**Kick-off: hexapod positioning stage for fibre alignment**

Our photonics customers align one fibre tip to another by hand, which takes minutes per part. They want a miniature six-axis hexapod stage that moves one fibre in front of a fixed one, supplied with its fixture and fibre holders. Plan for 300 a year.

**Motion and load**
- Travel, one axis at a time: X (along the fibre) ±17 mm, Y ±16 mm, Z ±6.5 mm. Tilts ±10° and rotation about the vertical ±21°, about the middle of the load face.
- 20 mm/s in translation. Smallest repeatable step 0.2 µm.
- 5 kg centred on a level stage; 2.5 kg in any mounting position.
- A power cut under 5 kg, level, must damage nothing.

**Size and surroundings**
- Load face at most 135 mm above the hexapod's mounting face at mid travel.
- Complete station within 270 × 270 mm and 4.5 kg, loose cables excluded.
- Indoor laboratory, 0 to 50 °C.

**Must fit**
- Optical tables with M6 holes on a 25 mm grid, or 1/4-20 on a 1 inch grid.
- Our fibre accessories: 3 mm key, M3 screws 40 mm apart, fibre axis 16.5 mm above the face, 2.5 mm ferrules.
- Our existing controller: 24 V, 7 A at most, through a 4.95 mm power cable and a 9.5 mm screened data cable.
- Two fixed stations: one facing the moving fibre, one at its side near load-face level.

**Handling**
- The moving fibre's mount lifts off by hand, returns to its place, and cannot be held the wrong way round.
- An electrical lead must be replaceable without opening a drive.

**Cost and shop**
Works cost: €8,000, without the controller. We are a precision instrument maker. There is no money for moulds or dies, and our one grinding machine is shared with other products.

---

**What the six struts have to carry**

Five kilograms is 49 N. Shared by six struts that lean 19.5°, that is 49 / 6 / cos 19.5° = 8.7 N each at mid travel. At the end of X the load stands over fewer feet. A force balance over the six struts then gives about 19 N in the worst one.

Mounting the stage on its side is harder. The 2.5 kg pulls sideways with 24.5 N on struts that are nearly upright, and with its centre up to 50 mm above the load face the same balance gives about 25 N at mid travel. The moving parts' own weight comes on top. I therefore aim for 40 N lasting force per strut.

No strut moves faster than the platform does in translation, so 20 mm/s is enough for the struts too.

**Telescoping struts, not fixed legs on slides**

Fixed legs on six vertical slides would keep the motors still. But a drive is about 60 mm long, and 84 mm legs on top make 144 mm before any plate is added. Legs of 40 mm would fit, but 17 mm of X would tilt them by 25°.

So each strut holds its own drive. It measures 84 mm between fork pins, and the joints stand on radii of 58.5 mm below and 39.5 mm above. The load face lies 17 + 90 + 12.5 = 119.5 mm above the mounting face. The rated travels ask a strut for up to 6.6 mm out and 6.1 mm in.

**A drive with no coupling**

A housed motor with a coupling would add some 20 mm along the strut. That raises the load face by 19 mm to about 138 mm, over the limit. I use a frameless motor kit, 16 mm across and 11 mm long, with its rotor bonded straight onto the screw.

The screw is a ground ball screw, 4 mm with 1 mm lead. Eight millinewton metres give 0.008 × 2π / 0.001 × 0.8 = 40 N, and the 20 mNm peak gives 100 N. At 20 mm/s it turns at 1,200 rpm.
- A 2 mm lead would halve the force to 20 N, too little on its side.
- A sliding screw would hold the load unpowered, but at 30% efficiency it gives only 15 N.

Two 4 × 9 × 4 mm ball bearings, matched for 20 N preload, carry the thrust. The nut hangs from the upper fork in a carrier. Close registers line nut and screw up, and the threads only draw them tight. Two acetal rings, 20 mm apart, guide the sleeve.

**Measuring within the cost aim**

A linear encoder in each strut would also see the screw's errors, but six at about €500 take €3,000 of the €8,000. I put a reflective disc on each screw instead. At mid travel a level step of 0.2 µm moves a strut by at most 0.2 × sin 19.5° = 0.067 µm, 1/15,000 of a turn, and the encoder's resolution has yet to be checked against that. Lead error and joint play remain outside the measurement.

Three Hall switches read a ring magnet on the nut, for the reference mark and both limits.

**Joints that swing 17° without play**

Flexures have no play, but a 0.3 mm leaf, 5 mm long and bent by 16°, strains by 0.3 × 0.28 / (2 × 5) = 0.8%. Steel does not bear that for long. A cross with meeting axes would need one pin cut into stubs.

I offset the two axes by 5.5 mm, so that an unbroken 3 mm pin passes through each. The pins run in caged needles in a hardened block. A disc spring of 20 N takes out the end play; I estimate that 2.5 kg in any position pushes along a pin with 17 N at most, still to be tested. At worst tolerances a fork pin's spring stands 0.35 mm high and gives only about 12 N, so its washers must be chosen to fit.

A strut that leans sideways loads one needle row more than the other. Even with the full 100 N on one row, 4.9 mm from the clamp, the long pin sees 100 × 4.9 / 2.65 mm³ = 185 MPa, little for hardened steel.

Each long pin lies in a half-round groove under two steel clamps. The wedge-shaped middle clamp serves both joints of a pair.

**When the power goes**

A ball screw runs back, and there is no room for six brakes. A level load sinks onto a rubber O-ring, 20 × 2 mm, in each sleeve. The lower limit trips at −6.65 mm, the ring is met at −7 mm, and a hard stop lies at −7.6 mm. I estimate about 200 N on the bearings at that landing, still to be tested.

At the upper end, a dog on the nut meets a dog on the screw flank to flank, so the screw cannot wedge.

**Cables that end in the base**

The motor bridges and line drivers sit on one ring board in a bay of the base. One 13-way flex lead per strut loops down through a curved slot, and no electrical cable reaches the platform. Six bridges at their 1 A peak draw 6 × 0.83 = 5 A of the 7 A allowed. The data cable's braid is clamped all round in its gland.

**The plate and the fixed stations**

Screws would need a tool, so the moving mount is a plate on three balls in three vees, held by four magnet pairs. At 13 N each they hold 52 N, and peeling from an edge takes less. On its side, 2.5 kg centred 50 mm up tips the plate with 24.5 × 0.05 = 1.2 N m, against 52 × 0.0116 = 0.6 N m from the magnets about the nearest two balls. Such a load must be screwed to the platform itself, so the plate must be laser marked FIBRE HOLDERS ONLY on its upper face, which the model lacks so far. With its holder the plate weighs about 0.14 kg, 0.09 kg of it the 80 × 70 × 6 mm of aluminium, and centred 10 mm up that tips it with just 1.4 × 0.01 = 0.014 N m. The inner pairs are poled against the outer ones, so a reversed plate is pushed away. Seats and magnets lie 0.1 mm under the platform's face, so a flat load can sit there directly.

Two walls on a 180 mm sub-plate carry the fixed shelves. At full X the platform's edge is 87 mm from the axis, so the shelves start at 90 mm and end at 150 mm. The side shelf hangs 8.5 mm lower, within 0.5 mm of the platform's face.

The plates are aluminium. In steel the sub-plate alone would weigh 1.7 kg more and break the mass limit.

**Making 300 without moulds or dies**

- Base, platform, sub-plate, walls and brackets are milled, the base after turning, and nickel plated.
- Strut pieces are turned from stainless bar or tube. Registers that must run true are cut in one chucking, which spares the grinder.
- Only the joint blocks and pivot caps are ground in-house. That is 3,600 blocks and 7,200 caps a year; whether the shared grinder has the hours must be worked out.
- Covers, the ledge and silicone grommets are laser cut.
- Caps and bushes are bonded, so nothing is pressed onto the lapped pins.
- Screws, motors, bearings, needle cages and graded pins are bought.

**Assembly and service**

The bare base gets its glands, cables and board first. Six finished legs are clamped to it, and their leads are plugged from below. The cover closes the base, which then goes on the sub-plate with three M4 screws. The platform is set on a screw jack, and each leg is drawn into its notch and clamped. Walls, shelves, plate and holders follow.

A flex lead's socket in the strut is worked through a plugged hatch between the fork's cheeks, so the strut stays closed. The lead's other end is plugged into the board, and to reach that the hexapod must come off its sub-plate.

**Check against the brief**

- Travels: met by the strokes, one axis at a time. With both holders fitted as drawn, the ferrules stand 0.7 mm apart at mid travel, so full travel or tilt toward the fixed fibre needs a holder moved.
- 20 mm/s: met. Back-EMF of 126 × 0.02 = 2.5 V and at most 0.83 × 24 = 20 V for the winding at 1 A stay under 24 V.
- 0.2 µm step: to be tested.
- 5 kg level: met, about 19 N from the load and 4 N from the moving parts, against 40 N.
- 2.5 kg in any position: to be tested on the platform. The lift-off plate cannot hold that on its side, and is for fibre holders only. With about 1 kg of moving parts, the worst strut takes about 36 N at mid travel and more at the ends. The 100 N peak lasts only a second, so the force to hold there must be worked out, and a stronger motor fitted if it passes 40 N.
- Power cut under 5 kg: to be tested. On its side or hanging: missed. The load must be supported before power is cut. An outage gives no time for that, so relays on the driver board must short the motor windings when the supply fails, and let the load sink slowly. The sinking speed, and the relays' room and cost, have to be worked out.
- Load face height: met, 119.5 mm, or 127.5 mm on the lift-off plate.
- Footprint: met, about 241 × 236 mm with travel.
- Mass: met by estimate, 4.0 kg.
- 0 to 50 °C: to be tested.
- Tables, accessories and controller supply: met, with slots for 150 and 152.4 mm squares, 3 mm grooves, M3 holes 40 mm apart, and 5 A drawn of 7 A. The platform is driven aside to reach the front table screw.
- Plate: removal and one-way fit met; return accuracy to be tested.
- Lead replacement: met for the flex leads, which bend in use. The short soldered leads inside a strut need it opened, a miss unless the buyer exempts them, which is still to be asked.
- €8,000: not costed; bought parts and shop hours must be added up before release. Rotary encoders, bonded joints and the absence of tooling serve it.

One weak spot remains in mixed moves. The controller alone keeps each strut within 40° of the platform's axis, where forks clear clamps by about 0.4 mm. No switch guards this, and without power nothing does, so a load that sinks on its side may press forks against clamps. The relays would slow that contact, but whether forks and clamps bear it must be tested.

For the buyer: the model that follows does not have the relays yet. They hold up its release, since without them a load on its side or hanging could run away in an outage.

design.py (build123d, millimetres) builds the pieces and their assembly, and ends with product, the parts list, where each made piece names the folder of its shop programs. Its other words: bodies: what moves as one, the first standing still; joins: how the copies of a body hold; joints: a tree, each at 0 in the pose drawn; loops: pins that close a linkage; couples: gears, screws, belts and cables; order: each copy with the way it comes from, and how far; show: about six seconds of the product at work; carries: the load of its use; yearly: how many are made in a year; spec: the ratings, loads, sizes and flows of such a product; drives: what moves each axis; tools: tool points with their payload; harnesses: wires and cables with their ends, holds and runs, cut to length; tolerances: datums, sizes and fits that matter, by piece. Part 1 of 3:

FILE: design.py
"""Miniature six-axis hexapod for fibre alignment, with its magnetic plate, fixture and two fibre holders."""
from functools import cache
from math import cos, radians, sin, tan

from build123d import *


CUT = Mode.SUBTRACT
UP = (Align.CENTER, Align.CENTER, Align.MIN)
DOWN = (Align.CENTER, Align.CENTER, Align.MAX)
X, Y, Z = Vector(1, 0, 0), Vector(0, 1, 0), Vector(0, 0, 1)
BOTH = (-1, 1)


def polar(radius, angle, aside=0):
    """The point at a radius and angle, moved sideways along the tangent."""
    c, s = cos(radians(angle)), sin(radians(angle))
    return radius * c - aside * s, radius * s + aside * c


# ---------------------------------------------------------------- screws
PITCH = {1.6: 0.35, 2: 0.4, 2.5: 0.45, 3: 0.5, 4: 0.7}
FINE = 0.5  # pitch of all threads in the struts
CLEAR = {1.6: 1.8, 2: 2.4, 2.5: 2.9, 3: 3.4, 4: 4.5}
COUNTERBORE = {2.5: 5, 4: 7.5}
CAP_HEAD = {1.6: (3, 1.5), 2: (3.8, 1.5), 2.5: (4.5, 2), 3: (5.5, 2.5), 4: (7, 3)}  # ISO 4762: head, key
SUNK_HEAD = 2.24  # ISO 10642: head over thread diameter

# ---------------------------------------------------------------- kinematics
BASE_PAIRS, TOP_PAIRS = (60, 180, 300), (0, 120, 240)
BASE_JOINT_R, BASE_SPREAD = 58.5, 14
TOP_JOINT_R, TOP_SPREAD = 39.5, 19
JOINT_RISE = 90  # base pins to platform pins, at mid travel
OFFSET = 5.5  # between the two axes of a cardan joint
STRUT_L = 84  # fork pin to fork pin, at mid travel
STROKE, OVERRUN = 7, 0.6  # up to the limit switch or down to the buffer, and on to the hard stop; X 17, Y 16, Z 6.5 mm and U, V 10, W 21 degrees take 6.6 up and 6.1 down

# ---------------------------------------------------------------- cardan joints
PIN_D, LONG_PIN_L, SHORT_PIN_L = 3, 26, 18
PIN_IN = 12  # the long pin reaches so far toward the middle clamp
NEEDLE_D, NOTCH_CAGE_L, FORK_CAGE_L = 5, 7, 9  # needle cages K 3x5x7, two on a long pin, and K 3x5x9 on a fork pin
# On each axis a disc spring, at half its travel, holds the block against its thrust washer with 20 N; 2.5 kg in any position pushes along a pin with 17 N at most.
SPRING_D, SPRING_BORE, SPRING_T, SPRING_FREE, SPRING_FITTED = 8, 3.2, 0.2, 0.4, 0.3
WASHER_D, WASHER_BORE, BACKING_T = 6, 3.1, 0.5
THRUST_T = BACKING_T + SPRING_FITTED
JOINT_L, NOTCH_PLAY = 16, 0.5  # over both washers; a joint is laid against the inner wall of its notch, and the outer wall and both clamps stand clear of it
NOTCH_W, NOTCH_DEPTH, NOTCH_BACK, NOTCH_CORNER = JOINT_L + NOTCH_PLAY, 6, 12, 3.2
FORK_GAP, FORK_FLATS, CHEEK_W, CHEEK_TIP, CHEEK_CORNER, FORK_ROOT = 11, 16, 13.6, 6.3, 3.3, 2
CHEEK_NOTCH = (5, 1)  # in the tip of each cheek: width, depth
BLOCK_L, BLOCK_W = JOINT_L - 2 * THRUST_T, FORK_GAP - 2 * THRUST_T
BLOCK_BELLY, BLOCK_ROUND, BLOCK_CROWN, BLOCK_SHOULDER = 5, 4, 5, 4
CAP_D, CAP_T, CAP_RINGS, CAP_RING_DEPTH = 10.5, 1, (5, 7.5), 0.35
CAP_SEAT, PIVOT_BOND = 8.5, 0.02  # spring and washers pass the seat; a cap slides in with this play, and is bonded to cheek and pin with epoxy
PIN_BORE = PIN_D + PIVOT_BOND  # the pin is a needle race, so this play comes off the hole
# Two bushes, bonded on each long pin, back its washers all round and keep the spring's preload; the clamps grip the bushes.
BUSH_D, BUSH_EDGE, INNER_BUSH_L, OUTER_BUSH_L = 4, 0.2, PIN_IN - JOINT_L / 2, LONG_PIN_L - PIN_IN - JOINT_L / 2
CLAMP_W, CLAMP_L, CLAMP_H, CLAMP_NOSE, CLAMP_BEVEL, CLAMP_GAP = 7, 17, 4.2, 2.5, 1, 0.2
CLAMP_RAMP = (4.5, 30)  # both ends of an outer clamp slope away under the fork: length, angle
CLAMP_MOUTH = (5, 1.5)  # diameter, depth
CLAMP_SCREWS = [(s * 4.5, 0) for s in BOTH]
CLAMP_ASIDE = (JOINT_L + CLAMP_W) / 2 + NOTCH_PLAY
WEDGE_H, WEDGE_BEVEL = 5.5, 2
BASE_WEDGE_FROM, BASE_WEDGE_SCREWS = 51, (56, 64.2)
TOP_WEDGE_FROM, TOP_WEDGE_SCREWS = 32.5, (36.5, 45.5)

# ---------------------------------------------------------------- strut: heights run along it from the lower fork pin
LEAD_IN = 0.3
COLLAR_D, COLLAR_Z, COLLAR_TOP, COLLAR_BORE = 21, 7, 16.5, 18.5
BODY_D, BODY_Z, BODY_NOTCH, BODY_NOTCH_H = 23, 12, (22.1, 4.6), 4
BODY_BORE, BODY_NECK, BODY_THREAD_TOP = 20.5, 19.2, 17.5
SLEEVE_D, SLEEVE_BORE, SLEEVE_Z, SLEEVE_TOP = 25, 23.3, 20.5, 71
SLEEVE_THREAD, SLEEVE_THREAD_Z = 23, 67
# Four registers line the nut up with its screw: nut in carrier, carrier in fork, fork in sleeve, cartridge in body. The threads only draw them tight.
# A fifth, cartridge in lower fork, centres the encoder disc over its board.
REGISTER, GUIDE_PLAY = 0.01, 0.08  # least play, on the diameter
SKIRT_D, SKIRT_Z, SKIRT_LAND_TOP = 22.3, 64.5, 66.2  # the fork's register
# A load that sinks without power lands on a buffer: an O-ring, sprung into the sleeve under the fork's skirt, meets the body's end just past the lower limit.
BUFFER_BORE, BUFFER_CORD = 20, 2  # ISO 3601
BODY_TOP = SKIRT_Z - BUFFER_CORD - STROKE
RIM_TOP, RIM_NOTCH, CONE_TOP, CROTCH_Z, NECK_D = 73.5, (23.7, 6), 76.3, 76.7, 20
GUIDE_Z, GUIDE_W, GUIDE_ROOT, GUIDE_SLIT = (31, 51), 3, 21.5, 1
SOCKET_BAY_W, SOCKET_BAY_CORNER, SOCKET_BAY_FRONT, SOCKET_FLOOR = 12.2, 2.1, -7.4, 8
WINDOW_W, WINDOW_H = 9.6, 2.2  # for a flex lead, in the fork's collar and in the slot's cover
WINDOW_Z = SOCKET_FLOOR + WINDOW_H / 2
# A window squeezes its grommet (60 Shore A) by 23%, so that the slit clamps the lead against a pull of about 15 N.
GROMMET_T, GROMMET_SQUEEZE, SLIT_L, SLIT_W = 2, 0.6, 7.2, 0.15
HATCH, HATCH_PLUG_T, HATCH_SQUEEZE = (11.5, 6), 1.5, 0.3  # between the cheeks: the socket's latch stands open in it, and is worked through it
READER_D, READER_Z, READER_T = 18.2, 11, 1
READER_SCREWS = [(s * 7.5, 0) for s in BOTH]
DISC_D, DISC_BORE, DISC_Z, DISC_T = 11, 1.5, 14.2, 0.7
READ_R, PILOT_SUNK = 2.6, 0.2  # the middle of the encoder chip; the screw's pilot centres the disc, and ends behind its code face
HUB_D, HUB_Z = 8, DISC_Z + DISC_T
STATOR_D, STATOR_BORE, STATOR_Z, STATOR_TOP = 16, 9, 17, 28
ROTOR_D, ROTOR_Z, ROTOR_TOP, SHAFT_D = 8.4, 17, 25.4, 3
BEARING_BORE, BEARING_D, BEARING_W, BEARING_Z = 4, 9, 4, 29.5  # two 684
BEARING_TOP = BEARING_Z + 2 * BEARING_W
INNER_LAND, OUTER_LAND = 5.4, 7.8  # shoulders that touch one ring only
LOCKNUT_D, LOCKNUT_FLATS, LOCKNUT_FLATS_H, LOCKNUT_Z = 7, 6, 1.2, 25.5
LOCKNUT_BORE, TAKE_UP = 4.1, 1  # its counterbore passes over the end of the thread, so that it always clamps the inner rings
CARTRIDGE_Z, CARTRIDGE_TOP, CARTRIDGE_NECK, RING_THREAD = 12.5, 40, 17, 11
RING_SLOT, CLOCK_SLOT = (1.5, 0.8), (3.3, 1.5)  # width, depth
SCREW_D, SCREW_LEAD = 4, 1
NUT_D, NUT_L, NUT_FOOT_D, NUT_FOOT_L = 10, 6, 8.95, 3.5
NOSE_D, NOSE_L, NOSE_PILOT_D, NOSE_PILOT_L = 8, 4, 8.2, 1.5
NUT_Z = CARTRIDGE_TOP + STROKE + OVERRUN
NOSE_Z = NUT_Z + NUT_L
NOSE_TOP = NOSE_Z + NOSE_L
# The upper stop is a pair of dogs, on the nut and under the stop washer. They meet flank to flank, so the screw cannot wedge.
STOP_D, STOP_T, DOG_H, DOG_W, DOG_OVERLAP, TIP_FLAT = 6.8, 1.6, 0.75, 1.5, 0.5, 1.5  # the washer's dog lies on a flat of the screw's tip
SCREW_TOP = NOSE_TOP + STROKE + OVERRUN + 2 * DOG_H - DOG_OVERLAP
FLAG_D, FLAG_BORE, FLAG_T = 11, 9, 1.5  # the ring magnet under the nut's collar
FLAG_Z = NUT_Z + NUT_FOOT_L - FLAG_T
CARRIER_D, CARRIER_SEAT, CARRIER_TOP, CARRIER_THREAD = 11, 70.5, 74.5, 10
CAP_RECESS, CAP_RECESS_TOP, CAP_FLOOR = 20, 68.5, 75.7
LIMIT_W, LIMIT_T, LIMIT_Y, LIMIT_Z, LIMIT_TOP, LIMIT_SCREW_Z, CHANNEL_W = 5.8, 0.8, 7.2, 29, 59.8, 35, 6
LIMIT_SETTING = 0.5  # the limit board slides so far each way, until the reference switches at mid travel
TRIP_ABOVE = (0.4, 0.15, 0.15)  # beside the steel nut, each switch trips so far above the magnet's middle
BUFFER_ROOM = 0.35  # the lower limit trips so far before the buffer is met
SWITCH_Z = [FLAG_Z + FLAG_T / 2 + trip + above for trip, above in zip((BUFFER_ROOM - STROKE, 0, STROKE), TRIP_ABOVE)]  # lower limit, reference, upper limit

# ---------------------------------------------------------------- base: heights from its underside
BASE_D, BASE_H, APERTURE = 136, 17, 40
FLEX_SLOT_R, FLEX_SLOT_W, FLEX_SLOT_ARC = 26.5, 6, 56
FLEX_ENTRY_R, FLEX_ENTRY = 27.5, {1: 54, -1: -41}  # where a strut's lead goes down its slot, from the middle of its pair
BASE_SCREWS = [polar(60.5, a) for a in TOP_PAIRS]
SPARE_R, SPARE_D = 43, 5
SPARE_DEPTH, SPARE_BOSS = 6, 7  # blind, each in a boss of the bay's roof
BASE_SPARES = [polar(SPARE_R, a) for a in TOP_PAIRS]
SMALL_HOLES, SMALL_HOLE = [(x, s * 16.5) for x in (54, 63) for s in BOTH], (2.5, 2.5)
WELLS, WELL_D, WELL_DEPTH = [polar(60, a + s * BASE_SPREAD) for a in BASE_PAIRS for s in BOTH], 13, 1.5  # in the floors of the notches
BAY_HUB, BAY_R, BAY_H, VAULT_R, VAULT_H, VAULT_ARC = 22, 52, 9.5, 44, 14.5, 48
COVER_R, COVER_T, COVER_SEAT = 57.2, 1.5, (57.4, 1.6)
COVER_SCREWS = [polar(54.2, a + s * 22) for a in TOP_PAIRS for s in BOTH]
DRIVER_R, DRIVER_Z, DRIVER_T, LUG_R = (31, 51.3), 5, 1.6, 3  # all leads come down inside the ring, to sockets that face the cover
LUG_ANGLES, LUG_CIRCLE = [a + s * 33 for a in TOP_PAIRS for s in BOTH], 48
DRIVER_SCREWS = [polar(LUG_CIRCLE, a) for a in LUG_ANGLES]
GLAND_Z, GLAND_PITCH, GLAND_THREAD_L = 8.5, 1, 5
DATA_GLAND = dict(x=65, y=11, thread=12, body=15, body_l=14, nut_l=11.5, cable=9.5, seal=12.5, tube="9 x 12")
POWER_GLAND = dict(x=66, y=-8.5, thread=10, body=13, body_l=12.5, nut_l=9, cable=4.95, seal=10, tube="5 x 10")
GLANDS = {"Data": DATA_GLAND, "Power": POWER_GLAND}
GLAND_WALL, GLAND_GAP, GLAND_FLAT, GLAND_RELIEF = 1, 0.6, 0.7, 0.65
GLAND_CONE_L, GLAND_BODY_FLATS_L = 5, 4.5
RIB_GROOVES, RIB_PITCH, RIB_GROOVE = 6, 0.9, (0.5, 0.3)  # the grip of the data gland's nut; width, depth
GLAND_NUT_IN, GLAND_NOSE_L, SEAL_L, SEAL_SQUEEZE = 4, 2, 5, 0.7
SCREEN_CONE_Z, SCREEN_RING_LAND = 1.2, 0.3  # the 45 degree seat of the braid in the data gland
SLOT_COVER_R, SLOT_COVER_ARC = (22.2, 32), 76
SLOT_WINDOWS = [entry - side * 60 for side, entry in FLEX_ENTRY.items()]  # angles from the middle of the slot

# ---------------------------------------------------------------- platform: heights from its pins
BOSS_D, BOSS_BORE, TOP_T, TOP_W, TOP_FLAT = 100, 38, 6.5, 140, 66
TOP_H = NOTCH_DEPTH + TOP_T
GROOVE_W, GROOVE_DEPTH = 3, 2  # the 3 mm keyway of fibre stage accessories
GROOVE_STEP = (6, 0.5)  # along its edges: width, depth
GROOVE_HOLE, GROOVE_HOLE_D = (0, -50), 1.5  # depth
TOP_M3 = [(20.5, y) for y in (-20, -10, 10, 20, 34, 50, 60)] + [(10.5, s * 20) for s in BOTH]
TOP_M4 = [polar(45, a) for a in BASE_PAIRS]
TOP_SCREW_SEAT = 6.7
BASE_SCREW_SEAT = BASE_H - TOP_SCREW_SEAT
PLATE_X, PLATE_W, PLATE_T, PLATE_GAP, PLATE_GROOVE_X = (-70, 10), 70, 6, 2, -40
PLATE_M3 = [(x, s * 20) for x in (-60, -50, -30, -20, 0) for s in BOTH] + [(-20, s * 10) for s in BOTH]
SEATS = [(-60, -29, 60), (-60, 29, -60), (-9, 0, 0)]  # x, y, way of the vee
# Seats and magnets lie just under the platform's face, so that a flat load sits on it when the plate is off.
SEAT_D, SEAT_H, SEAT_SUNK, VEE_ANGLE = 8, 5, 5.1, 82  # polished and greased
BALL_D, BALL_SUNK = 6, 1.8
BALL_Z = PLATE_GAP + BALL_SUNK - BALL_D / 2
VEE_Z = SEAT_SUNK + BALL_Z - BALL_D / 2 / sin(radians(VEE_ANGLE / 2))
# The two outer pairs have north up and the two inner pairs north down, so that the plate is repelled the wrong way round.
MAGNETS = [(x, s * 11, turn) for x, turn in ((-56, 0), (-9, 180)) for s in BOTH]  # x, y, turned over by
MAGNET_D, MAGNET_T, PLATE_MAGNET_T, MAGNET_SUNK, AIR_GAP = 8, 3, 5, 3.1, 0.2  # a pair pulls 13 N
PLATE_POCKET = 3.5  # the plate's magnets are bonded with the plate on its seats, over a foil that sets the air gap
BOND = 0.05  # play of a bonded seat

# ---------------------------------------------------------------- fixture
SUB_W, SUB_T, SUB_MIDDLE, SUB_THREAD_Z = 180, 10, (-20, 20), 0.8
TABLE_MIDDLE, TABLE_SQUARE = (-24.5, 21.5), 152.4  # optical tables: the slots take M6 on a 150 mm square and 1/4-20 on a 6 inch square; the front head clears the base
TABLE_SLOTS = [(TABLE_MIDDLE[0] + i * TABLE_SQUARE / 2, TABLE_MIDDLE[1] + j * TABLE_SQUARE / 2, 45 * i * j) for i in BOTH for j in BOTH]
TABLE_SLOT_L, TABLE_SLOT_D, TABLE_HEAD_D, TABLE_HEAD_DEPTH = 3.6, 6.6, 11, 6.5
WALL_IN, WALL_T, WALL_H, WALL_END = 82, 8, 87, -36
WALL_OUT, WALL_MID = WALL_IN + WALL_T, WALL_IN + WALL_T / 2
WALL_SCREWS = (-28, 18, 64)  # along the wall, at its foot and on its top
ROW_W, ROW_STEP = 40, 8.5
WALL_ROWS = (29.5, 57.5, 78)  # the top row carries the bracket
LEDGE_W, LEDGE_T, LEDGE_GUSSET = 16, 1.5, 14
SHELF_L, SHELF_W, SHELF_T, LEG_H, LEG_T = 60, 60, 9, 73, 8.5
SHELF_M3 = [(-x, s * 20) for x in range(10, 60, 10) for s in BOTH] + [(-x, s * 10) for x in (20, 40) for s in BOTH]
FACE_ROWS, FACE_DOWEL = (-17, -17 - ROW_STEP), (2, 3.5)
EDGE = 0.3  # broken edges of the plates

BASE_Z = SUB_T
PIN_Z = BASE_Z + BASE_H
TOP_Z = PIN_Z + JOINT_RISE
PLATE_Z = TOP_Z + TOP_H + PLATE_GAP
TOOLING_Z = PLATE_Z + PLATE_T
HANG_ROWS = [SUB_T + WALL_ROWS[-1] - TOOLING_Z + k * ROW_STEP for k in (0, 1)]
HEAD_SUNK = 4.5  # counterbores for M4

# ---------------------------------------------------------------- fibre holders: x = 0 at the nose, z = 0 on the tooling face
HOLDER_L, HOLDER_W, HOLDER_H, FOOT_W, FOOT_H = 29, 25, 13.8, 32, 3
KEY_W, KEY_H = GROOVE_W - 0.12, 1.5
FIXED_NOSE_X, MOVING_NOSE_X = -90.7, -78
TONGUE_W, TONGUE_T, TONGUE_SCREW_X = 8, 2, -4
JAW_L, JAW_TOP, JAW_SLIT, JAW_SCREW_Z = 5, 18.8, 1, 13.6
FIBRE_H, FERRULE_D, FERRULE_TIP, FERRULE_TAIL = 16.5, 2.5, 6, -9.3
TOE_FOOT_D, TOE, TALL_TOE = 7, (11, 2, 0), (10, 3, 2.5)  # diameter, thickness, height of the collar
FIXED_TOE_X, MOVING_TOE_X = -110, -60

# ---------------------------------------------------------------- sockets, pads and their nets
FLEX_SOCKET_R, FLEX_SOCKET_Y, READER_PAD_Y, LIMIT_PAD_Z, MOTOR_LEAD_PITCH, LIMIT_LEAD_PITCH = 37, 1.4, 7, 30.4, 1.6, 1
DATA_SOCKETS, POWER_SOCKET = (60, 180, 294), 329  # angles
LEAD_R = 8.7  # the leads pass the stator here
FLEX_NETS = ("MU", "MU", "MV", "MV", "MW", "MW", "GND", "A", "B", "+5V", "MA", "SLO", "ZONE")  # two 0.5 A contacts a phase
LIMIT_NETS = ("+5V", "ZONE", "GND")
POWER_NETS = ("VIN", "VIN", "GND", "GND")


def data_nets(first, second):
    """Pins 1 and 2, 3 and 4 and so on share a twisted pair: each encoder channel has its own, and each PWM line lies with a supply core."""
    signals = ("PWM", "DIR", "REF", "LIMP", "LIMN", "AP", "AN", "BP", "BN")
    return ["VSENSOR", *[f"{net}_{second.n}" for net in signals], *[f"{net}_{first.n}" for net in signals[::-1]], "GND"]


# ---------------------------------------------------------------- turned outlines: (diameter, height), from the lower end up
CHEEK_T = (FORK_FLATS - FORK_GAP) / 2
PIVOT_CAP_OUT = [(CAP_SEAT - 0.4, -CHEEK_T), (CAP_SEAT - PIVOT_BOND, 0.4 - CHEEK_T), (CAP_SEAT - PIVOT_BOND, 0), (CAP_D, 0), (CAP_D, CAP_T - 0.3), (CAP_D - 0.6, CAP_T)]
LOWER_FORK_OUT = [(COLLAR_D, -CHEEK_TIP), (COLLAR_D, COLLAR_TOP - LEAD_IN), (COLLAR_D - 2 * LEAD_IN, COLLAR_TOP)]
LOWER_FORK_IN = [(COLLAR_BORE, READER_Z), (COLLAR_BORE, COLLAR_TOP - 0.2), (COLLAR_BORE + 0.4, COLLAR_TOP)]
BODY_OUT = [(BODY_D - 0.4, BODY_Z), (BODY_D, BODY_Z + 0.2), (BODY_D, BODY_TOP - 0.7), (BODY_D - 0.8, BODY_TOP)]
BODY_IN = [(COLLAR_D, BODY_Z), (COLLAR_D, BODY_THREAD_TOP), (BODY_BORE, BODY_THREAD_TOP), (BODY_BORE, BEARING_Z), (BODY_NECK, BEARING_Z), (BODY_NECK, BODY_TOP)]
SLEEVE_OUT = [(SLEEVE_D - 0.4, SLEEVE_Z), (SLEEVE_D, SLEEVE_Z + 0.2), (SLEEVE_D, SLEEVE_TOP - 0.2), (SLEEVE_D - 0.4, SLEEVE_TOP)]
SLEEVE_IN = [(SLEEVE_BORE + 0.5, SLEEVE_Z), (SLEEVE_BORE, SLEEVE_Z + 0.6), (SLEEVE_BORE, SKIRT_Z), (SKIRT_D, SKIRT_Z), (SKIRT_D, SKIRT_LAND_TOP),
             (SLEEVE_THREAD - FINE, SKIRT_LAND_TOP + LEAD_IN), (SLEEVE_THREAD - FINE, SLEEVE_THREAD_Z), (SLEEVE_THREAD, SLEEVE_THREAD_Z), (SLEEVE_THREAD, SLEEVE_TOP)]
RELIEF_W, RELIEF_DEPTH = 1, 0.4  # behind the fine threads
UPPER_FORK_SPIGOT = [(SKIRT_D - 0.4, SKIRT_Z), (SKIRT_D - REGISTER, SKIRT_Z + LEAD_IN), (SKIRT_D - REGISTER, SLEEVE_THREAD_Z + LEAD_IN), (SLEEVE_THREAD, SLEEVE_THREAD_Z + 2 * LEAD_IN),
                     (SLEEVE_THREAD, SLEEVE_TOP), (SLEEVE_D - 0.4, SLEEVE_TOP), (SLEEVE_D, SLEEVE_TOP + 0.2)]
UPPER_FORK_HEAD = [(SLEEVE_D, RIM_TOP), (SLEEVE_D - 1.4, RIM_TOP), (SLEEVE_D - 1.4, RIM_TOP + 0.6), (NECK_D, CONE_TOP), (NECK_D, STRUT_L + CHEEK_TIP)]
CAP_THREAD_TOP = CAP_FLOOR - 0.8
UPPER_FORK_IN = [(CAP_RECESS, SKIRT_Z), (CAP_RECESS, CAP_RECESS_TOP), (CARRIER_D + 2 * LEAD_IN, CAP_RECESS_TOP), (CARRIER_D, CAP_RECESS_TOP + LEAD_IN), (CARRIER_D, CARRIER_SEAT),
                 (CARRIER_THREAD, CARRIER_SEAT), (CARRIER_THREAD, CAP_THREAD_TOP), (CARRIER_THREAD - FINE, CAP_THREAD_TOP), (CARRIER_THREAD - FINE, CAP_FLOOR)]
SLIP = 0.04  # play of a pilot
CARTRIDGE_OUT = [(COLLAR_BORE - REGISTER - 2 * LEAD_IN, CARTRIDGE_Z), (COLLAR_BORE - REGISTER, CARTRIDGE_Z + LEAD_IN), (COLLAR_BORE - REGISTER, COLLAR_TOP), (BODY_BORE - REGISTER, COLLAR_TOP),
                 (BODY_BORE - REGISTER, BEARING_Z - LEAD_IN), (BODY_BORE - 0.5, BEARING_Z), (CARTRIDGE_NECK, BEARING_Z), (CARTRIDGE_NECK, CARTRIDGE_TOP - LEAD_IN), (CARTRIDGE_NECK - 2 * LEAD_IN, CARTRIDGE_TOP)]
RING_THREAD_Z, RING_BORE_Z = BEARING_TOP + 0.1, BEARING_TOP - 0.7
CARTRIDGE_MOTOR_IN = [(STATOR_D + 2 * LEAD_IN, CARTRIDGE_Z), (STATOR_D, CARTRIDGE_Z + LEAD_IN), (STATOR_D, STATOR_TOP), (OUTER_LAND, STATOR_TOP)]
CARTRIDGE_BEARING_IN = [(OUTER_LAND, BEARING_Z), (BEARING_D, BEARING_Z), (BEARING_D, RING_BORE_Z - LEAD_IN), (BEARING_D + 2 * LEAD_IN, RING_BORE_Z), (RING_THREAD - FINE, RING_BORE_Z),
                        (RING_THREAD - FINE, RING_THREAD_Z), (RING_THREAD, RING_THREAD_Z), (RING_THREAD, CARTRIDGE_TOP)]
RING_NOSE_TOP = BEARING_TOP + 0.6
RING_NUT_OUT = [(BEARING_D, BEARING_TOP), (BEARING_D, RING_NOSE_TOP), (RING_THREAD - 0.5, RING_NOSE_TOP), (RING_THREAD, RING_NOSE_TOP + 0.25), (RING_THREAD, CARTRIDGE_TOP)]
LOCKNUT_OUT = [(LOCKNUT_D, LOCKNUT_Z), (LOCKNUT_D, BEARING_Z - 0.6), (INNER_LAND, BEARING_Z)]
LOCKNUT_IN = [(BEARING_BORE, LOCKNUT_Z), (BEARING_BORE, BEARING_Z - TAKE_UP), (LOCKNUT_BORE, BEARING_Z - TAKE_UP), (LOCKNUT_BORE, BEARING_Z)]
CARRIER_OUT = [(CARRIER_D - REGISTER, NOSE_Z), (CARRIER_D - REGISTER, CARRIER_SEAT - 0.2), (CARRIER_D - 0.4, CARRIER_SEAT), (CARRIER_THREAD, CARRIER_SEAT),
               (CARRIER_THREAD, CARRIER_TOP - LEAD_IN), (CARRIER_THREAD - 2 * LEAD_IN, CARRIER_TOP)]
NOSE_THREAD_Z, NOSE_THREAD_TOP = NOSE_Z + NOSE_PILOT_L, NOSE_TOP + 1
CARRIER_IN = [(NOSE_PILOT_D + 0.3, NOSE_Z), (NOSE_PILOT_D, NOSE_Z + LEAD_IN), (NOSE_PILOT_D, NOSE_THREAD_Z), (NOSE_D, NOSE_THREAD_Z), (NOSE_D, NOSE_THREAD_TOP),
              (NOSE_D - FINE, NOSE_THREAD_TOP), (NOSE_D - FINE, CARRIER_TOP)]
CARRIER_FLATS = (10, 59.5, 64)  # across, from, to: below the fork's skirt, where a spanner reaches


# ================================================================ sketches and cutters that several pieces share
def half_section(outside, inside=()):
    """The face that is revolved into a turned piece. A bore that stops short of an end is blind."""
    (_, low), (_, high) = outside[0], outside[-1]
    bore = list(inside) or [(0, low), (0, high)]
    if bore[0][1] > low:
        bore = [(0, low), (0, bore[0][1])] + bore
    if bore[-1][1] < high:
        bore += [(0, bore[-1][1]), (0, high)]
    with BuildSketch(Plane.XZ) as section:
        Polygon(*[(d / 2, z) for d, z in list(outside) + bore[::-1]], align=None)
    return section.sketch


def plain(d, low, high):
    return [(d, low), (d, high)]


@cache
def tapped(d, depth):
    """A blind tapped hole down from z = 0, drilled three pitches deeper."""
    with BuildPart() as hole:
        Cylinder(d / 2, depth, align=DOWN)
        Cylinder((d - PITCH[d]) / 2, depth + 3 * PITCH[d], align=DOWN)
    return hole.part


def joint_angles(pairs, spread):
    return [(pair + side * spread, side) for pair in pairs for side in BOTH]


def clamp_screws(pairs, spread, radius, wedge_screws):
    outer = [polar(radius + x, angle, side * CLAMP_ASIDE) for angle, side in joint_angles(pairs, spread) for x, _ in CLAMP_SCREWS]
    return outer + [polar(r, pair) for pair in pairs for r in wedge_screws]


def pin_beds(pairs, spread, radius):
    """Both ends of the half-round groove that the bushes of each long pin lie in."""
    return [(polar(radius, angle, -side * PIN_IN), polar(radius, angle, side * (LONG_PIN_L - PIN_IN))) for angle, side in joint_angles(pairs, spread)]


BASE_CLAMP_SCREWS = clamp_screws(BASE_PAIRS, BASE_SPREAD, BASE_JOINT_R, BASE_WEDGE_SCREWS)
TOP_CLAMP_SCREWS = clamp_screws(TOP_PAIRS, TOP_SPREAD, TOP_JOINT_R, TOP_WEDGE_SCREWS)
WALL_FEET = [p for y in WALL_SCREWS for p in ((-WALL_MID, y), (-y, WALL_MID))]


def pin_groove(start, end):
    """What a ball mill of the bushes' size leaves between two points of the face z = 0."""
    way, r = Vector(*end) - Vector(*start), BUSH_D / 2
    with BuildPart() as groove:
        with BuildSketch(Plane((*start, 0), x_dir=way, z_dir=way.cross(Z) + way.length * Z)):
            with Locations((way.length / 2, 0)):
                SlotCenterToCenter(way.length, 2 * r)
            split(bisect_by=Plane.XZ)
        revolve(axis=Axis((*start, 0), way))
    return groove.part


def notches(pairs, spread, radius):
    with BuildSketch() as plan:
        for angle, side in joint_angles(pairs, spread):
            with Locations(Rot(Z=angle) * Pos(radius - NOTCH_BACK, side * NOTCH_PLAY / 2)):
                RectangleRounded(30, NOTCH_W, NOTCH_CORNER, align=(Align.MIN, Align.CENTER))
    return plan.sketch


def notch_edges(pairs, spread, radius, inset=0):
    """Both ends of each side wall of the notches, or of a line so far inside it."""
    return [[polar(radius + along, angle, side * NOTCH_PLAY / 2 + s * (NOTCH_W / 2 - inset)) for along in (NOTCH_CORNER - NOTCH_BACK, NOTCH_BACK)]
            for angle, side in joint_angles(pairs, spread) for s in BOTH]


def notch_lead_ins(pairs, spread, radius):
    """The chamfers on the face z = 0 that lead a joint into its notch."""
    with BuildPart() as waste:
        for start, end in notch_edges(pairs, spread, radius):
            way = Vector(*end) - Vector(*start)
            with BuildSketch(Plane((*start, 0), x_dir=Z, z_dir=way)):
                RegularPolygon(LEAD_IN, 4)
            extrude(amount=way.length)
    return waste.part


def fork_sides(root):
    """What is milled off beside the cheeks, seen along the fork pin; the pin is at the origin."""
    w, far = CHEEK_W / 2, SLEEVE_D
    with BuildSketch() as waste:
        Polygon((w - CHEEK_CORNER - 2, -CHEEK_TIP - 2), (far, -CHEEK_TIP - 2), (far, root), (w, root), (w, CHEEK_CORNER - CHEEK_TIP), align=None)
        fillet(waste.vertices().sort_by_distance((w, root))[0], FORK_ROOT)
        mirror(about=Plane.YZ)
    return waste.sketch


def fork_gap(root):
    """What is milled out between and outside the cheeks, seen across the fork pin."""
    with BuildSketch() as waste:
        with Locations(*[(k * (FORK_FLATS + FORK_GAP) / 2, root) for k in (-1, 0, 1)]):
            RectangleRounded(FORK_GAP, 22, FORK_ROOT, align=(Align.CENTER, Align.MAX))
    return waste.sketch


def socket_bay():
    """The room under the encoder board, between its two seats"""
    with BuildSketch() as plan:
        Circle(READER_D / 2)
        Rectangle(SOCKET_BAY_W, COLLAR_D, align=(Align.CENTER, Align.MIN), mode=Mode.INTERSECT)
        Rectangle(SOCKET_BAY_W, -SOCKET_BAY_FRONT, align=(Align.CENTER, Align.MAX))
        fillet([v for v in plan.vertices() if abs(v.Y) > 1], SOCKET_BAY_CORNER)
    return plan.sketch


def oblong(length, width):
    with BuildSketch() as plan:
        SlotOverall(length, width)
    return plan.sketch


def block_outline():
    """The joint block seen along the fork pin; the long pin is at the origin."""
    with BuildSketch() as outline:
        with Locations((0, -BLOCK_BELLY)):
            Rectangle(BLOCK_L, BLOCK_BELLY + OFFSET + BLOCK_CROWN, align=(Align.CENTER, Align.MIN))
        fillet(outline.vertices().group_by(Axis.Y)[-1], OFFSET + BLOCK_CROWN - BLOCK_SHOULDER)
    return outline.sketch


def outer_clamp_plan():
    with BuildSketch() as plan:
        Rectangle(CLAMP_L, CLAMP_W)
        chamfer(plan.vertices().group_by(Axis.Y)[-1], CLAMP_NOSE)
    return plan.sketch


def wedge_plan(spread, start, rim):
    """A middle clamp, on the land between the two notches of a pair."""
    half = lambda x: x * tan(radians(spread)) - (JOINT_L / 2 + NOTCH_PLAY) / cos(radians(spread))
    with BuildSketch() as plan:
        Polygon((start, -half(start)), (rim + 1, -half(rim + 1)), (rim + 1, half(rim + 1)), (start, half(start)), align=None)
        with Locations(Rot(Z=180)):
            Circle(rim, mode=Mode.INTERSECT)
    return plan.sketch


def bay_plan():
    """The electronics bay under the base, with six lugs for the driver board"""
    with BuildSketch() as plan:
        Circle(BAY_R)
        for angle in LUG_ANGLES:
            with Locations(Rot(Z=angle) * Pos(LUG_CIRCLE + 5, 0)):
                SlotCenterToCenter(10, 2 * LUG_R, mode=CUT)
        fillet([v for v in plan.vertices() if abs(Vector(v).length - BAY_R) < 0.01 and abs(v.Y) > 1], NOTCH_CORNER)
        Circle(BAY_HUB, mode=CUT)
    return plan.sketch


def vault_plan():
    """The deeper part of the bay, in which the wires run from the glands"""
    with BuildSketch() as plan:
        Polygon((0, 0), polar(BASE_D, -VAULT_ARC / 2), polar(BASE_D, VAULT_ARC / 2), align=None)
        Circle(BAY_R, mode=Mode.INTERSECT)
        fillet([v for v in plan.vertices() if abs(v.Y) > 1], NOTCH_CORNER)
        Circle(VAULT_R)
        with PolarLocations(SPARE_R, len(TOP_PAIRS)):
            Circle(SPARE_BOSS / 2, mode=CUT)
        with Locations((SPARE_R, 0)):  # a rib between the glands joins the first boss to the wall
            Rectangle(BAY_R, SPARE_BOSS, align=(Align.MIN, Align.CENTER), mode=CUT)
        flanks = [v for v in plan.vertices() for x, y in BASE_SPARES if (Vector(v) - (x, y)).length < 1.5 * SPARE_BOSS]
        fillet([v for v in flanks if Vector(v).length > VAULT_R - 0.01], NOTCH_CORNER)
        Circle(BAY_HUB, mode=CUT)
    return plan.sketch


def flex_slots():
    with BuildSketch() as plan:
        for angle in TOP_PAIRS:
            arc = Edge.make_three_point_arc(*[polar(FLEX_SLOT_R, angle + k * FLEX_SLOT_ARC / 2) for k in (-1, 0, 1)])
            SlotArc(arc, FLEX_SLOT_W)
    return plan.sketch


def octagon():
    with BuildSketch() as plan:
        Rectangle(TOP_W, TOP_W)
        chamfer(plan.vertices(), (TOP_W - TOP_FLAT) / 2)
    return plan.sketch


def ledge_plan():
    inner = WALL_OUT - LEDGE_W
    side = [(-WALL_OUT, WALL_IN), (-WALL_OUT, WALL_END), (-inner, WALL_END), (-inner, inner - LEDGE_GUSSET)]
    with BuildSketch() as plan:
        Polygon(*side, *[(-y, -x) for x, y in side[::-1]], align=None)
    return plan.sketch


# ================================================================ base and platform
def make_base():
    with BuildPart() as base:
        Cylinder(BASE_D / 2, BASE_H, align=UP)
        Hole(APERTURE / 2)
        chamfer(base.edges().filter_by(GeomType.CIRCLE), EDGE)
        Cylinder(*COVER_SEAT, align=UP, mode=CUT)
        Cylinder(BAY_R, DRIVER_Z + DRIVER_T, align=UP, mode=CUT)
        revolve(half_section(plain(2 * BAY_HUB, COVER_SEAT[1], BAY_H), plain(APERTURE, COVER_SEAT[1], BAY_H)), Axis.Z)
        extrude(bay_plan(), BAY_H, dir=Z, mode=CUT)
        extrude(vault_plan(), VAULT_H, dir=Z, mode=CUT)
        extrude(flex_slots(), BASE_H, dir=Z, mode=CUT)
        extrude(Pos(Z=BASE_H) * notches(BASE_PAIRS, BASE_SPREAD, BASE_JOINT_R), NOTCH_DEPTH, dir=-Z, mode=CUT)
        add(Pos(Z=BASE_H) * notch_lead_ins(BASE_PAIRS, BASE_SPREAD, BASE_JOINT_R), mode=CUT)
        with Locations(*[(x, y, BASE_H - NOTCH_DEPTH) for x, y in WELLS]):
            Hole(WELL_D / 2, WELL_DEPTH)
        for bed in pin_beds(BASE_PAIRS, BASE_SPREAD, BASE_JOINT_R):
            add(Pos(Z=BASE_H) * pin_groove(*bed), mode=CUT)
        with Locations(*BASE_CLAMP_SCREWS):
            Hole(CLEAR[2.5] / 2)
            Hole(COUNTERBORE[2.5] / 2, BASE_SCREW_SEAT)
        with Locations(*BASE_SCREWS):
            Hole(CLEAR[4] / 2)
        with Locations(*[(x, y, BASE_H) for x, y in BASE_SPARES]):
            Hole(SPARE_D / 2, SPARE_DEPTH)
        with Locations(*[(x, y, BASE_H) for x, y in SMALL_HOLES]):
            Hole(SMALL_HOLE[0] / 2, SMALL_HOLE[1])
        with Locations(*[Pos(x, y, DRIVER_Z + DRIVER_T) * Rot(X=180) for x, y in DRIVER_SCREWS], *[Pos(x, y, COVER_SEAT[1]) * Rot(X=180) for x, y in COVER_SCREWS]):
            add(tapped(2, 5), mode=CUT)
        for gland in (DATA_GLAND, POWER_GLAND):
            with Locations(Plane((gland["x"], gland["y"], GLAND_Z), z_dir=X)):
                Cylinder(gland["body"] / 2 + 0.1, 5, align=UP, mode=CUT)
                Cylinder(gland["thread"] / 2, GLAND_THREAD_L + 2, align=DOWN, mode=CUT)
                Cylinder((gland["thread"] - GLAND_PITCH) / 2, gland["x"] - LUG_CIRCLE, align=DOWN, mode=CUT)
    return base.part


def make_bottom_cover():
    with BuildPart() as cover:
        Cylinder(COVER_R, COVER_T, align=UP)
        Hole(APERTURE / 2)
        with Locations(*[(x, y, COVER_T) for x, y in COVER_SCREWS]):
            CounterSinkHole(CLEAR[2] / 2, SUNK_HEAD, counter_sink_angle=90)
    return cover.part


def make_platform():
    with BuildPart() as platform:
        extrude(Pos(Z=NOTCH_DEPTH) * octagon(), TOP_T)
        chamfer(platform.edges().group_by(Axis.Z)[-1], EDGE)
        Cylinder(BOSS_D / 2, NOTCH_DEPTH, align=UP)
        Cylinder(BOSS_BORE / 2, NOTCH_DEPTH, align=UP, mode=CUT)
        extrude(notches(TOP_PAIRS, TOP_SPREAD, TOP_JOINT_R), NOTCH_DEPTH, dir=Z, mode=CUT)
        add(notch_lead_ins(TOP_PAIRS, TOP_SPREAD, TOP_JOINT_R), mode=CUT)
        for bed in pin_beds(TOP_PAIRS, TOP_SPREAD, TOP_JOINT_R):
            add(pin_groove(*bed), mode=CUT)
        with Locations((0, 0, TOP_H)):
            for width, depth in ((GROOVE_W, GROOVE_DEPTH), GROOVE_STEP):
                Box(TOP_W, width, depth, align=DOWN, mode=CUT)
                Box(width, TOP_W, depth, align=DOWN, mode=CUT)
            with Locations(GROOVE_HOLE):
                Hole(GROOVE_HOLE_D / 2, 2 * GROOVE_DEPTH)
            with Locations(*TOP_CLAMP_SCREWS):
                CounterBoreHole(CLEAR[2.5] / 2, COUNTERBORE[2.5] / 2, TOP_H - TOP_SCREW_SEAT)
            with Locations(*TOP_M3):
                Hole(3 / 2)
            with Locations(*TOP_M4):
                Hole(4 / 2)
            with Locations(*[(x, y) for x, y, _ in SEATS]):
                Hole(SEAT_D / 2, SEAT_SUNK)
            with Locations(*[(x, y) for x, y, _ in MAGNETS]):
                Hole(MAGNET_D / 2 + BOND, MAGNET_SUNK)
    return platform.part


def make_magnetic_plate():
    length, middle = PLATE_X[1] - PLATE_X[0], sum(PLATE_X) / 2
    with BuildPart() as plate:
        with Locations((middle, 0)):
            Box(length, PLATE_W, PLATE_T, align=UP)
        chamfer(plate.edges().group_by(Axis.Z)[-1], EDGE)
        with Locations((middle, 0, PLATE_T)):
            Box(length, GROOVE_W, GROOVE_DEPTH, align=DOWN, mode=CUT)
        with Locations((PLATE_GROOVE_X, 0, PLATE_T)):
            Box(GROOVE_W, PLATE_W, GROOVE_DEPTH, align=DOWN, mode=CUT)
        with Locations(*PLATE_M3):
            Hole(3 / 2)
        with Locations(*[(x, y, BALL_SUNK - BALL_D / 2) for x, y, _ in SEATS]):
            Sphere(BALL_D / 2, mode=CUT)
        with Locations(*[(x, y) for x, y, _ in MAGNETS]):
            Hole(MAGNET_D / 2 + BOND, PLATE_POCKET)
    return plate.part


def make_vee_seat():
    with BuildPart() as seat:
        Cylinder((SEAT_D - BOND) / 2, SEAT_H, align=UP)
        chamfer(seat.edges().sort_by(Axis.Z)[0], LEAD_IN)
        with BuildSketch(Plane.YZ):
            with Locations((0, VEE_Z)):
                Polygon((0, 0), *[polar(SEAT_D, 90 + s * VEE_ANGLE / 2) for s in BOTH], align=None)
        extrude(amount=SEAT_D, both=True, mode=CUT)
    return seat.part


# ================================================================ cable fittings
def gland_sizes(gland):
    """The cable's bore, the nut's thread, and the heights at which that thread, the nut's nose and the seal start."""
    start = gland["body_l"] - GLAND_NUT_IN
    return round(gland["cable"] + 0.24, 1), gland["body"] - 2 * GLAND_WALL, start, start - GLAND_NOSE_L, start - GLAND_NOSE_L + SEAL_SQUEEZE - SEAL_L


def gland_body_outlines(gland):
    (bore, thread, start, _, floor), stub, body, end = gland_sizes(gland), gland["thread"], gland["body"], gland["body_l"]
    outside = [(stub - 1, -GLAND_THREAD_L), (stub, 0.5 - GLAND_THREAD_L), (stub, 0), (body, 0), (body, end - 0.4), (body - 0.8, end)]
    throat, rim = (SCREEN_CONE_Z, SCREEN_CONE_Z + (gland["seal"] - bore) / 2) if gland is DATA_GLAND else (floor, floor)
    seat = [(gland["seal"], rim), (gland["seal"], start - 2.5), (thread - FINE, start - 2), (thread - FINE, start - 1)]
    return outside, plain(bore, -GLAND_THREAD_L, throat) + seat + plain(thread, start - 1, end)


def screen_ring_outlines():
    (bore, *_, floor), d, tip = gland_sizes(DATA_GLAND), DATA_GLAND["seal"] - 0.2, SCREEN_CONE_Z + SCREEN_RING_LAND
    return [(bore + 2 * SCREEN_RING_LAND, tip), (d, SCREEN_CONE_Z + (d - bore) / 2), (d, floor)], plain(bore, tip, floor)


def gland_nut_outlines(gland):
    (bore, thread, start, nose, _), body, head, end = gland_sizes(gland), gland["body"], gland["body_l"] + GLAND_GAP, gland["body_l"] + gland["nut_l"]
    outside = plain(gland["seal"] - 0.2, nose, start) + [(thread, start + 0.4), (thread, head), (body, head), (body, end - GLAND_CONE_L), (body - 2.4, end)]
    return outside, plain(bore, nose, end - 1.5) + [(bore + 1, end)]


def gland_body(gland):
    with BuildPart() as body:
        revolve(half_section(*gland_body_outlines(gland)), Axis.Z)
        revolve(relief(gland["thread"], -RELIEF_W, GLAND_RELIEF), Axis.Z, mode=CUT)
        extrude(spanner_flats(gland["body"] - 1, 2), GLAND_BODY_FLATS_L, mode=CUT)
    return body.part


def rib_grooves(gland):
    """Where each groove of the grip starts and ends."""
    cone = gland["body_l"] + gland["nut_l"] - GLAND_CONE_L
    return [(cone - k * RIB_PITCH, cone - k * RIB_PITCH + RIB_GROOVE[0]) for k in range(1, RIB_GROOVES + 1)]


def gland_nut(gland, ribbed=False):
    head = gland["body_l"] + GLAND_GAP
    with BuildPart() as nut:
        revolve(half_section(*gland_nut_outlines(gland)), Axis.Z)
        revolve(relief(gland_sizes(gland)[1], head - RELIEF_W), Axis.Z, mode=CUT)
        if ribbed:
            for groove in rib_grooves(gland):
                revolve(half_section(plain(gland["body"] + 1, *groove), plain(gland["body"] - 2 * RIB_GROOVE[1], *groove)), Axis.Z, mode=CUT)
        else:
            extrude(Pos(Z=head) * spanner_flats(gland["body"] - 2 * GLAND_FLAT, 6), gland["nut_l"], mode=CUT)
    return nut.part


def make_data_gland_body():
    return gland_body(DATA_GLAND)


def make_data_gland_nut():
    return gland_nut(DATA_GLAND, ribbed=True)


def make_power_gland_body():
    return gland_body(POWER_GLAND)


def make_power_gland_nut():
    return gland_nut(POWER_GLAND)


def make_screen_ring():  # the gland's nut presses it, with the braid folded over its cone, into the body
    with BuildPart() as cone:
        revolve(half_section(*screen_ring_outlines()), Axis.Z)
    return cone.part


def slot_cover_plan():
    inner, outer = SLOT_COVER_R
    with BuildSketch() as plan:
        Polygon((0, 0), *[polar(BASE_D, s * SLOT_COVER_ARC / 2) for s in BOTH], align=None)
        with Locations(Rot(Z=180)):
            Circle(outer, mode=Mode.INTERSECT)
            Circle(inner, mode=CUT)
        fillet(plan.vertices(), GROMMET_T)
        with Locations(*[Rot(Z=angle) * Pos(FLEX_ENTRY_R, 0) for angle in SLOT_WINDOWS]):
            SlotOverall(WINDOW_W, WINDOW_H, rotation=90, mode=CUT)
    return plan.sketch


def make_slot_cover():  # shuts a slot of the base from below, and holds the grommets of two flex leads
    with BuildPart() as cover:
        extrude(slot_cover_plan(), GROMMET_T, dir=Z)
    return cover.part


GROMMET, GROMMET_SLIT = (WINDOW_W, WINDOW_H + GROMMET_SQUEEZE), [(-SLIT_L / 2, 0), (SLIT_L, 0)]
HATCH_PLUG = [size + HATCH_SQUEEZE for size in HATCH]


def make_window_grommet():  # at its free size; the slit runs out at one end, so that it slips over a lead that is plugged
    with BuildPart() as grommet:
        with BuildSketch():
            SlotOverall(*GROMMET)
            SlotArc(Edge.make_line(*GROMMET_SLIT), SLIT_W, mode=CUT)
        extrude(amount=GROMMET_T)
    return grommet.part


def make_hatch_plug():  # at its free size; keeps dust and the joint's grease from the encoder
    with BuildPart() as plug:
        extrude(oblong(*HATCH_PLUG), HATCH_PLUG_T, dir=Z)
    return plug.part


# ================================================================ cardan joints
def make_outer_clamp():
    with BuildPart() as clamp:
        extrude(Pos(Z=CLAMP_GAP) * outer_clamp_plan(), CLAMP_H - CLAMP_GAP)
        chamfer(clamp.edges().group_by(Axis.Z)[-1], CLAMP_BEVEL)
        with BuildSketch(Plane.XZ):
            with Locations(Pos(CLAMP_L / 2 - CLAMP_RAMP[0], CLAMP_H) * Rot(Z=-CLAMP_RAMP[1])):
                Rectangle(CLAMP_L, CLAMP_H, align=Align.MIN)
            mirror(about=Plane.YZ)
        extrude(amount=CLAMP_W, both=True, mode=CUT)
        Cylinder(BUSH_D / 2, CLAMP_W, rotation=(90, 0, 0), mode=CUT)
        with Locations(Plane((0, CLAMP_W / 2, 0), z_dir=Y)):
            Hole(CLAMP_MOUTH[0] / 2, CLAMP_MOUTH[1])
        with Locations(*CLAMP_SCREWS):
            Hole(2.5 / 2)
    return clamp.part


def middle_clamp(spread, radius, start, rim, screws):
    with BuildPart() as clamp:
        extrude(Pos(Z=CLAMP_GAP) * wedge_plan(spread, start, rim), WEDGE_H - CLAMP_GAP, dir=Z)
        chamfer(clamp.edges().group_by(Axis.Z)[-1], WEDGE_BEVEL)
        for bed in pin_beds([0], spread, radius):
            add(pin_groove(*bed), mode=CUT)
        with Locations(*[(r, 0) for r in screws]):
            Hole(2.5 / 2)
    return clamp.part


def make_base_middle_clamp():
    return middle_clamp(BASE_SPREAD, BASE_JOINT_R, BASE_WEDGE_FROM, BASE_D / 2, BASE_WEDGE_SCREWS)

def make_platform_middle_clamp():
    return middle_clamp(TOP_SPREAD, TOP_JOINT_R, TOP_WEDGE_FROM, BOSS_D / 2, TOP_WEDGE_SCREWS)


def make_joint_block():
    with BuildPart() as block:
        extrude(Plane.XZ * block_outline(), BLOCK_W / 2, both=True)
        fillet(block.edges().filter_by(Axis.X).group_by(Axis.Z)[0], BLOCK_ROUND)
        with Locations(Plane.YZ, Plane((0, 0, OFFSET), z_dir=Y)):
            Hole(NEEDLE_D / 2)
    return block.part


def make_pivot_cap():
    with BuildPart() as cap:
        revolve(half_section(PIVOT_CAP_OUT, plain(PIN_BORE, -CHEEK_T, CAP_T)), Axis.Z)
        with BuildSketch(Plane.XZ):
            with Locations(*[(d / 2, CAP_T) for d in CAP_RINGS]):
                RegularPolygon(CAP_RING_DEPTH, 4)
        revolve(axis=Axis.Z, mode=CUT)
    return cap.part


def bush_outline(length):
    """From the face that backs a washer."""
    return [(BUSH_D, 0), (BUSH_D, length - BUSH_EDGE), (BUSH_D - 2 * BUSH_EDGE, length)]


def pin_bush(length):
    with BuildPart() as bush:
        revolve(half_section(bush_outline(length), plain(PIN_BORE, 0, length)), Axis.Z)
    return bush.part


def make_inner_pin_bush():
    return pin_bush(INNER_BUSH_L)


def make_outer_pin_bush():
    return pin_bush(OUTER_BUSH_L)


# ================================================================ strut
def make_lower_fork():
    with BuildPart() as fork:
        revolve(half_section(LOWER_FORK_OUT, LOWER_FORK_IN), Axis.Z)
        extrude(Plane.XZ * fork_sides(COLLAR_Z), SLEEVE_D, both=True, mode=CUT)
        extrude(Plane.YZ * fork_gap(COLLAR_Z), SLEEVE_D, both=True, mode=CUT)
        with Locations(Plane.XZ):
            Hole(CAP_SEAT / 2)
        extrude(Pos(Z=SOCKET_FLOOR) * socket_bay(), READER_Z - SOCKET_FLOOR, dir=Z, mode=CUT)
        extrude(Pos(Z=WINDOW_Z) * (Plane.XZ * oblong(WINDOW_W, WINDOW_H)), COLLAR_D, dir=-Y, mode=CUT)
        extrude(Pos(Z=COLLAR_Z) * oblong(*HATCH), SOCKET_FLOOR - COLLAR_Z, dir=Z, mode=CUT)
        with Locations((0, 0, -CHEEK_TIP)):
            Box(CHEEK_NOTCH[0], SLEEVE_D, CHEEK_NOTCH[1], align=UP, mode=CUT)
        with Locations(*[(x, y, READER_Z) for x, y in READER_SCREWS]):
            Cylinder(1.6 / 2, READER_Z - COLLAR_Z, align=DOWN, mode=CUT)
    return fork.part


def make_upper_fork():
    at_pin = Pos(Z=STRUT_L) * Rot(X=180)
    with BuildPart() as fork:
        revolve(half_section(UPPER_FORK_SPIGOT + UPPER_FORK_HEAD, UPPER_FORK_IN), Axis.Z)
        revolve(relief(SLEEVE_THREAD, SLEEVE_TOP - RELIEF_W), Axis.Z, mode=CUT)
        extrude(at_pin * (Plane.XZ * fork_sides(STRUT_L - CROTCH_Z)), SLEEVE_D, both=True, mode=CUT)
        extrude(at_pin * (Plane.YZ * fork_gap(STRUT_L - CROTCH_Z)), SLEEVE_D, both=True, mode=CUT)
        with Locations(Plane((0, 0, STRUT_L), z_dir=Y)):
            Hole(CAP_SEAT / 2)
        with Locations((0, 0, STRUT_L + CHEEK_TIP)):
            Box(CHEEK_NOTCH[0], SLEEVE_D, CHEEK_NOTCH[1], align=DOWN, mode=CUT)
        extrude(Pos(Z=SLEEVE_TOP) * spanner_notches(*RIM_NOTCH), RIM_TOP - SLEEVE_TOP, mode=CUT)
    return fork.part


def relief(thread, z, depth=RELIEF_DEPTH):
    """The groove in which a fine thread runs out."""
    return half_section(plain(thread + 0.2, z, z + RELIEF_W), plain(thread - 2 * depth, z, z + RELIEF_W))


def spanner_flats(across, count):
    with BuildSketch() as waste:
        with PolarLocations(across / 2, count):
            Rectangle(2, 8, align=(Align.MIN, Align.CENTER))
    return waste.sketch


def spanner_notches(across, width):
    with BuildSketch() as waste:
        with PolarLocations(across / 2, 6):
            RectangleRounded(4, width, 1.1, align=(Align.MIN, Align.CENTER))
    return waste.sketch


def make_strut_body():
    with BuildPart() as body:
        revolve(half_section(BODY_OUT, BODY_IN), Axis.Z)
        for z in GUIDE_Z:
            revolve(half_section(plain(SLEEVE_D, z, z + GUIDE_W), plain(GUIDE_ROOT, z, z + GUIDE_W)), Axis.Z, mode=CUT)
        extrude(Pos(Z=BODY_Z) * spanner_notches(*BODY_NOTCH), BODY_NOTCH_H, mode=CUT)
    return body.part


def make_sleeve():
    with BuildPart() as sleeve:
        revolve(half_section(SLEEVE_OUT, SLEEVE_IN), Axis.Z)
    return sleeve.part


def make_guide_ring():  # slit, so that it springs into its groove
    with BuildPart() as ring:
        Cylinder((SLEEVE_BORE - GUIDE_PLAY) / 2, GUIDE_W - 0.1, align=UP)
        Hole(GUIDE_ROOT / 2)
        with Locations((GUIDE_ROOT / 2, 0)):
            Box(4, GUIDE_SLIT, GUIDE_W, align=UP, mode=CUT)
    return ring.part


def make_motor_cartridge():
    with BuildPart() as cartridge:
        revolve(half_section(CARTRIDGE_OUT, CARTRIDGE_MOTOR_IN + CARTRIDGE_BEARING_IN), Axis.Z)
        with PolarLocations(LIMIT_Y, 2, 90):  # one channel for the limit board and its lead, one for the motor's leads and terminals
            Box(5, CHANNEL_W, CARTRIDGE_TOP, align=(Align.MIN, Align.CENTER, Align.MIN), mode=CUT)
        with Locations((0, 0, CARTRIDGE_Z)):  # the heads of the encoder board's screws clock it
            Box(BODY_D, *CLOCK_SLOT, align=UP, mode=CUT)
        with Locations(Plane((0, LIMIT_Y, LIMIT_SCREW_Z), z_dir=Y)):
            Hole(1.6 / 2, LIMIT_Y)
    return cartridge.part


def make_bearing_ring_nut():
    with BuildPart() as nut:
        revolve(half_section(RING_NUT_OUT, plain(OUTER_LAND, BEARING_TOP, CARTRIDGE_TOP)), Axis.Z)
        with Locations((0, 0, CARTRIDGE_TOP)):
            Box(CARTRIDGE_NECK, *RING_SLOT, align=DOWN, mode=CUT)
    return nut.part


def make_shaft_locknut():
    with BuildPart() as nut:
        revolve(half_section(LOCKNUT_OUT, LOCKNUT_IN), Axis.Z)
        extrude(Pos(Z=LOCKNUT_Z) * spanner_flats(LOCKNUT_FLATS, 2), LOCKNUT_FLATS_H, mode=CUT)
    return nut.part


def make_encoder_hub():
    with BuildPart() as hub:
        revolve(half_section(plain(HUB_D, HUB_Z, ROTOR_Z), plain(SHAFT_D, HUB_Z, ROTOR_Z)), Axis.Z)
    return hub.part


def make_nut_carrier():
    across, low, high = CARRIER_FLATS
    with BuildPart() as carrier:
        revolve(half_section(CARRIER_OUT, CARRIER_IN), Axis.Z)
        revolve(relief(CARRIER_THREAD, CARRIER_SEAT), Axis.Z, mode=CUT)
        extrude(Pos(Z=low) * spanner_flats(across, 2), high - low, mode=CUT)
    return carrier.part


def dog_plan(inner, low, high):
    """A dog of the upper stop, out from x = inner and between two values of y; y = 0 is the flank that strikes."""
    with BuildSketch() as plan:
        Polygon((inner, low), (STOP_D, low), (STOP_D, high), (inner, high), align=None)
        Circle(STOP_D / 2, mode=Mode.INTERSECT)
    return plan.sketch


def make_stop_washer():
    with BuildPart() as washer:
        Cylinder(STOP_D / 2, STOP_T, align=UP)
        extrude(dog_plan(TIP_FLAT, 0, STOP_D), DOG_H, dir=-Z)
        with Locations((0, 0, STOP_T)):
            CounterSinkHole(CLEAR[2] / 2, SUNK_HEAD, counter_sink_angle=90)
    return washer.part


# ================================================================ circuit boards
def make_driver_board():
    with BuildPart() as board:
        Cylinder(DRIVER_R[1], DRIVER_T, align=UP)
        Hole(DRIVER_R[0])
        with Locations(*DRIVER_SCREWS):
            Hole(CLEAR[2] / 2)
    return board.part


def make_encoder_board():
    with BuildPart() as board:
        Cylinder(READER_D / 2, READER_T, align=UP)
        with Locations(*READER_SCREWS):
            Hole(CLEAR[1.6] / 2)
    return board.part


def make_limit_board():  # x runs along the strut
    with BuildPart() as board:
        with Locations((LIMIT_Z, 0)):
            Box(LIMIT_TOP - LIMIT_Z, LIMIT_W, LIMIT_T, align=(Align.MIN, Align.CENTER, Align.MIN))
        with BuildSketch():
            with Locations((LIMIT_SCREW_Z, 0)):
                SlotCenterToCenter(2 * LIMIT_SETTING, CLEAR[1.6])
        extrude(amount=LIMIT_T, mode=CUT)
    return board.part
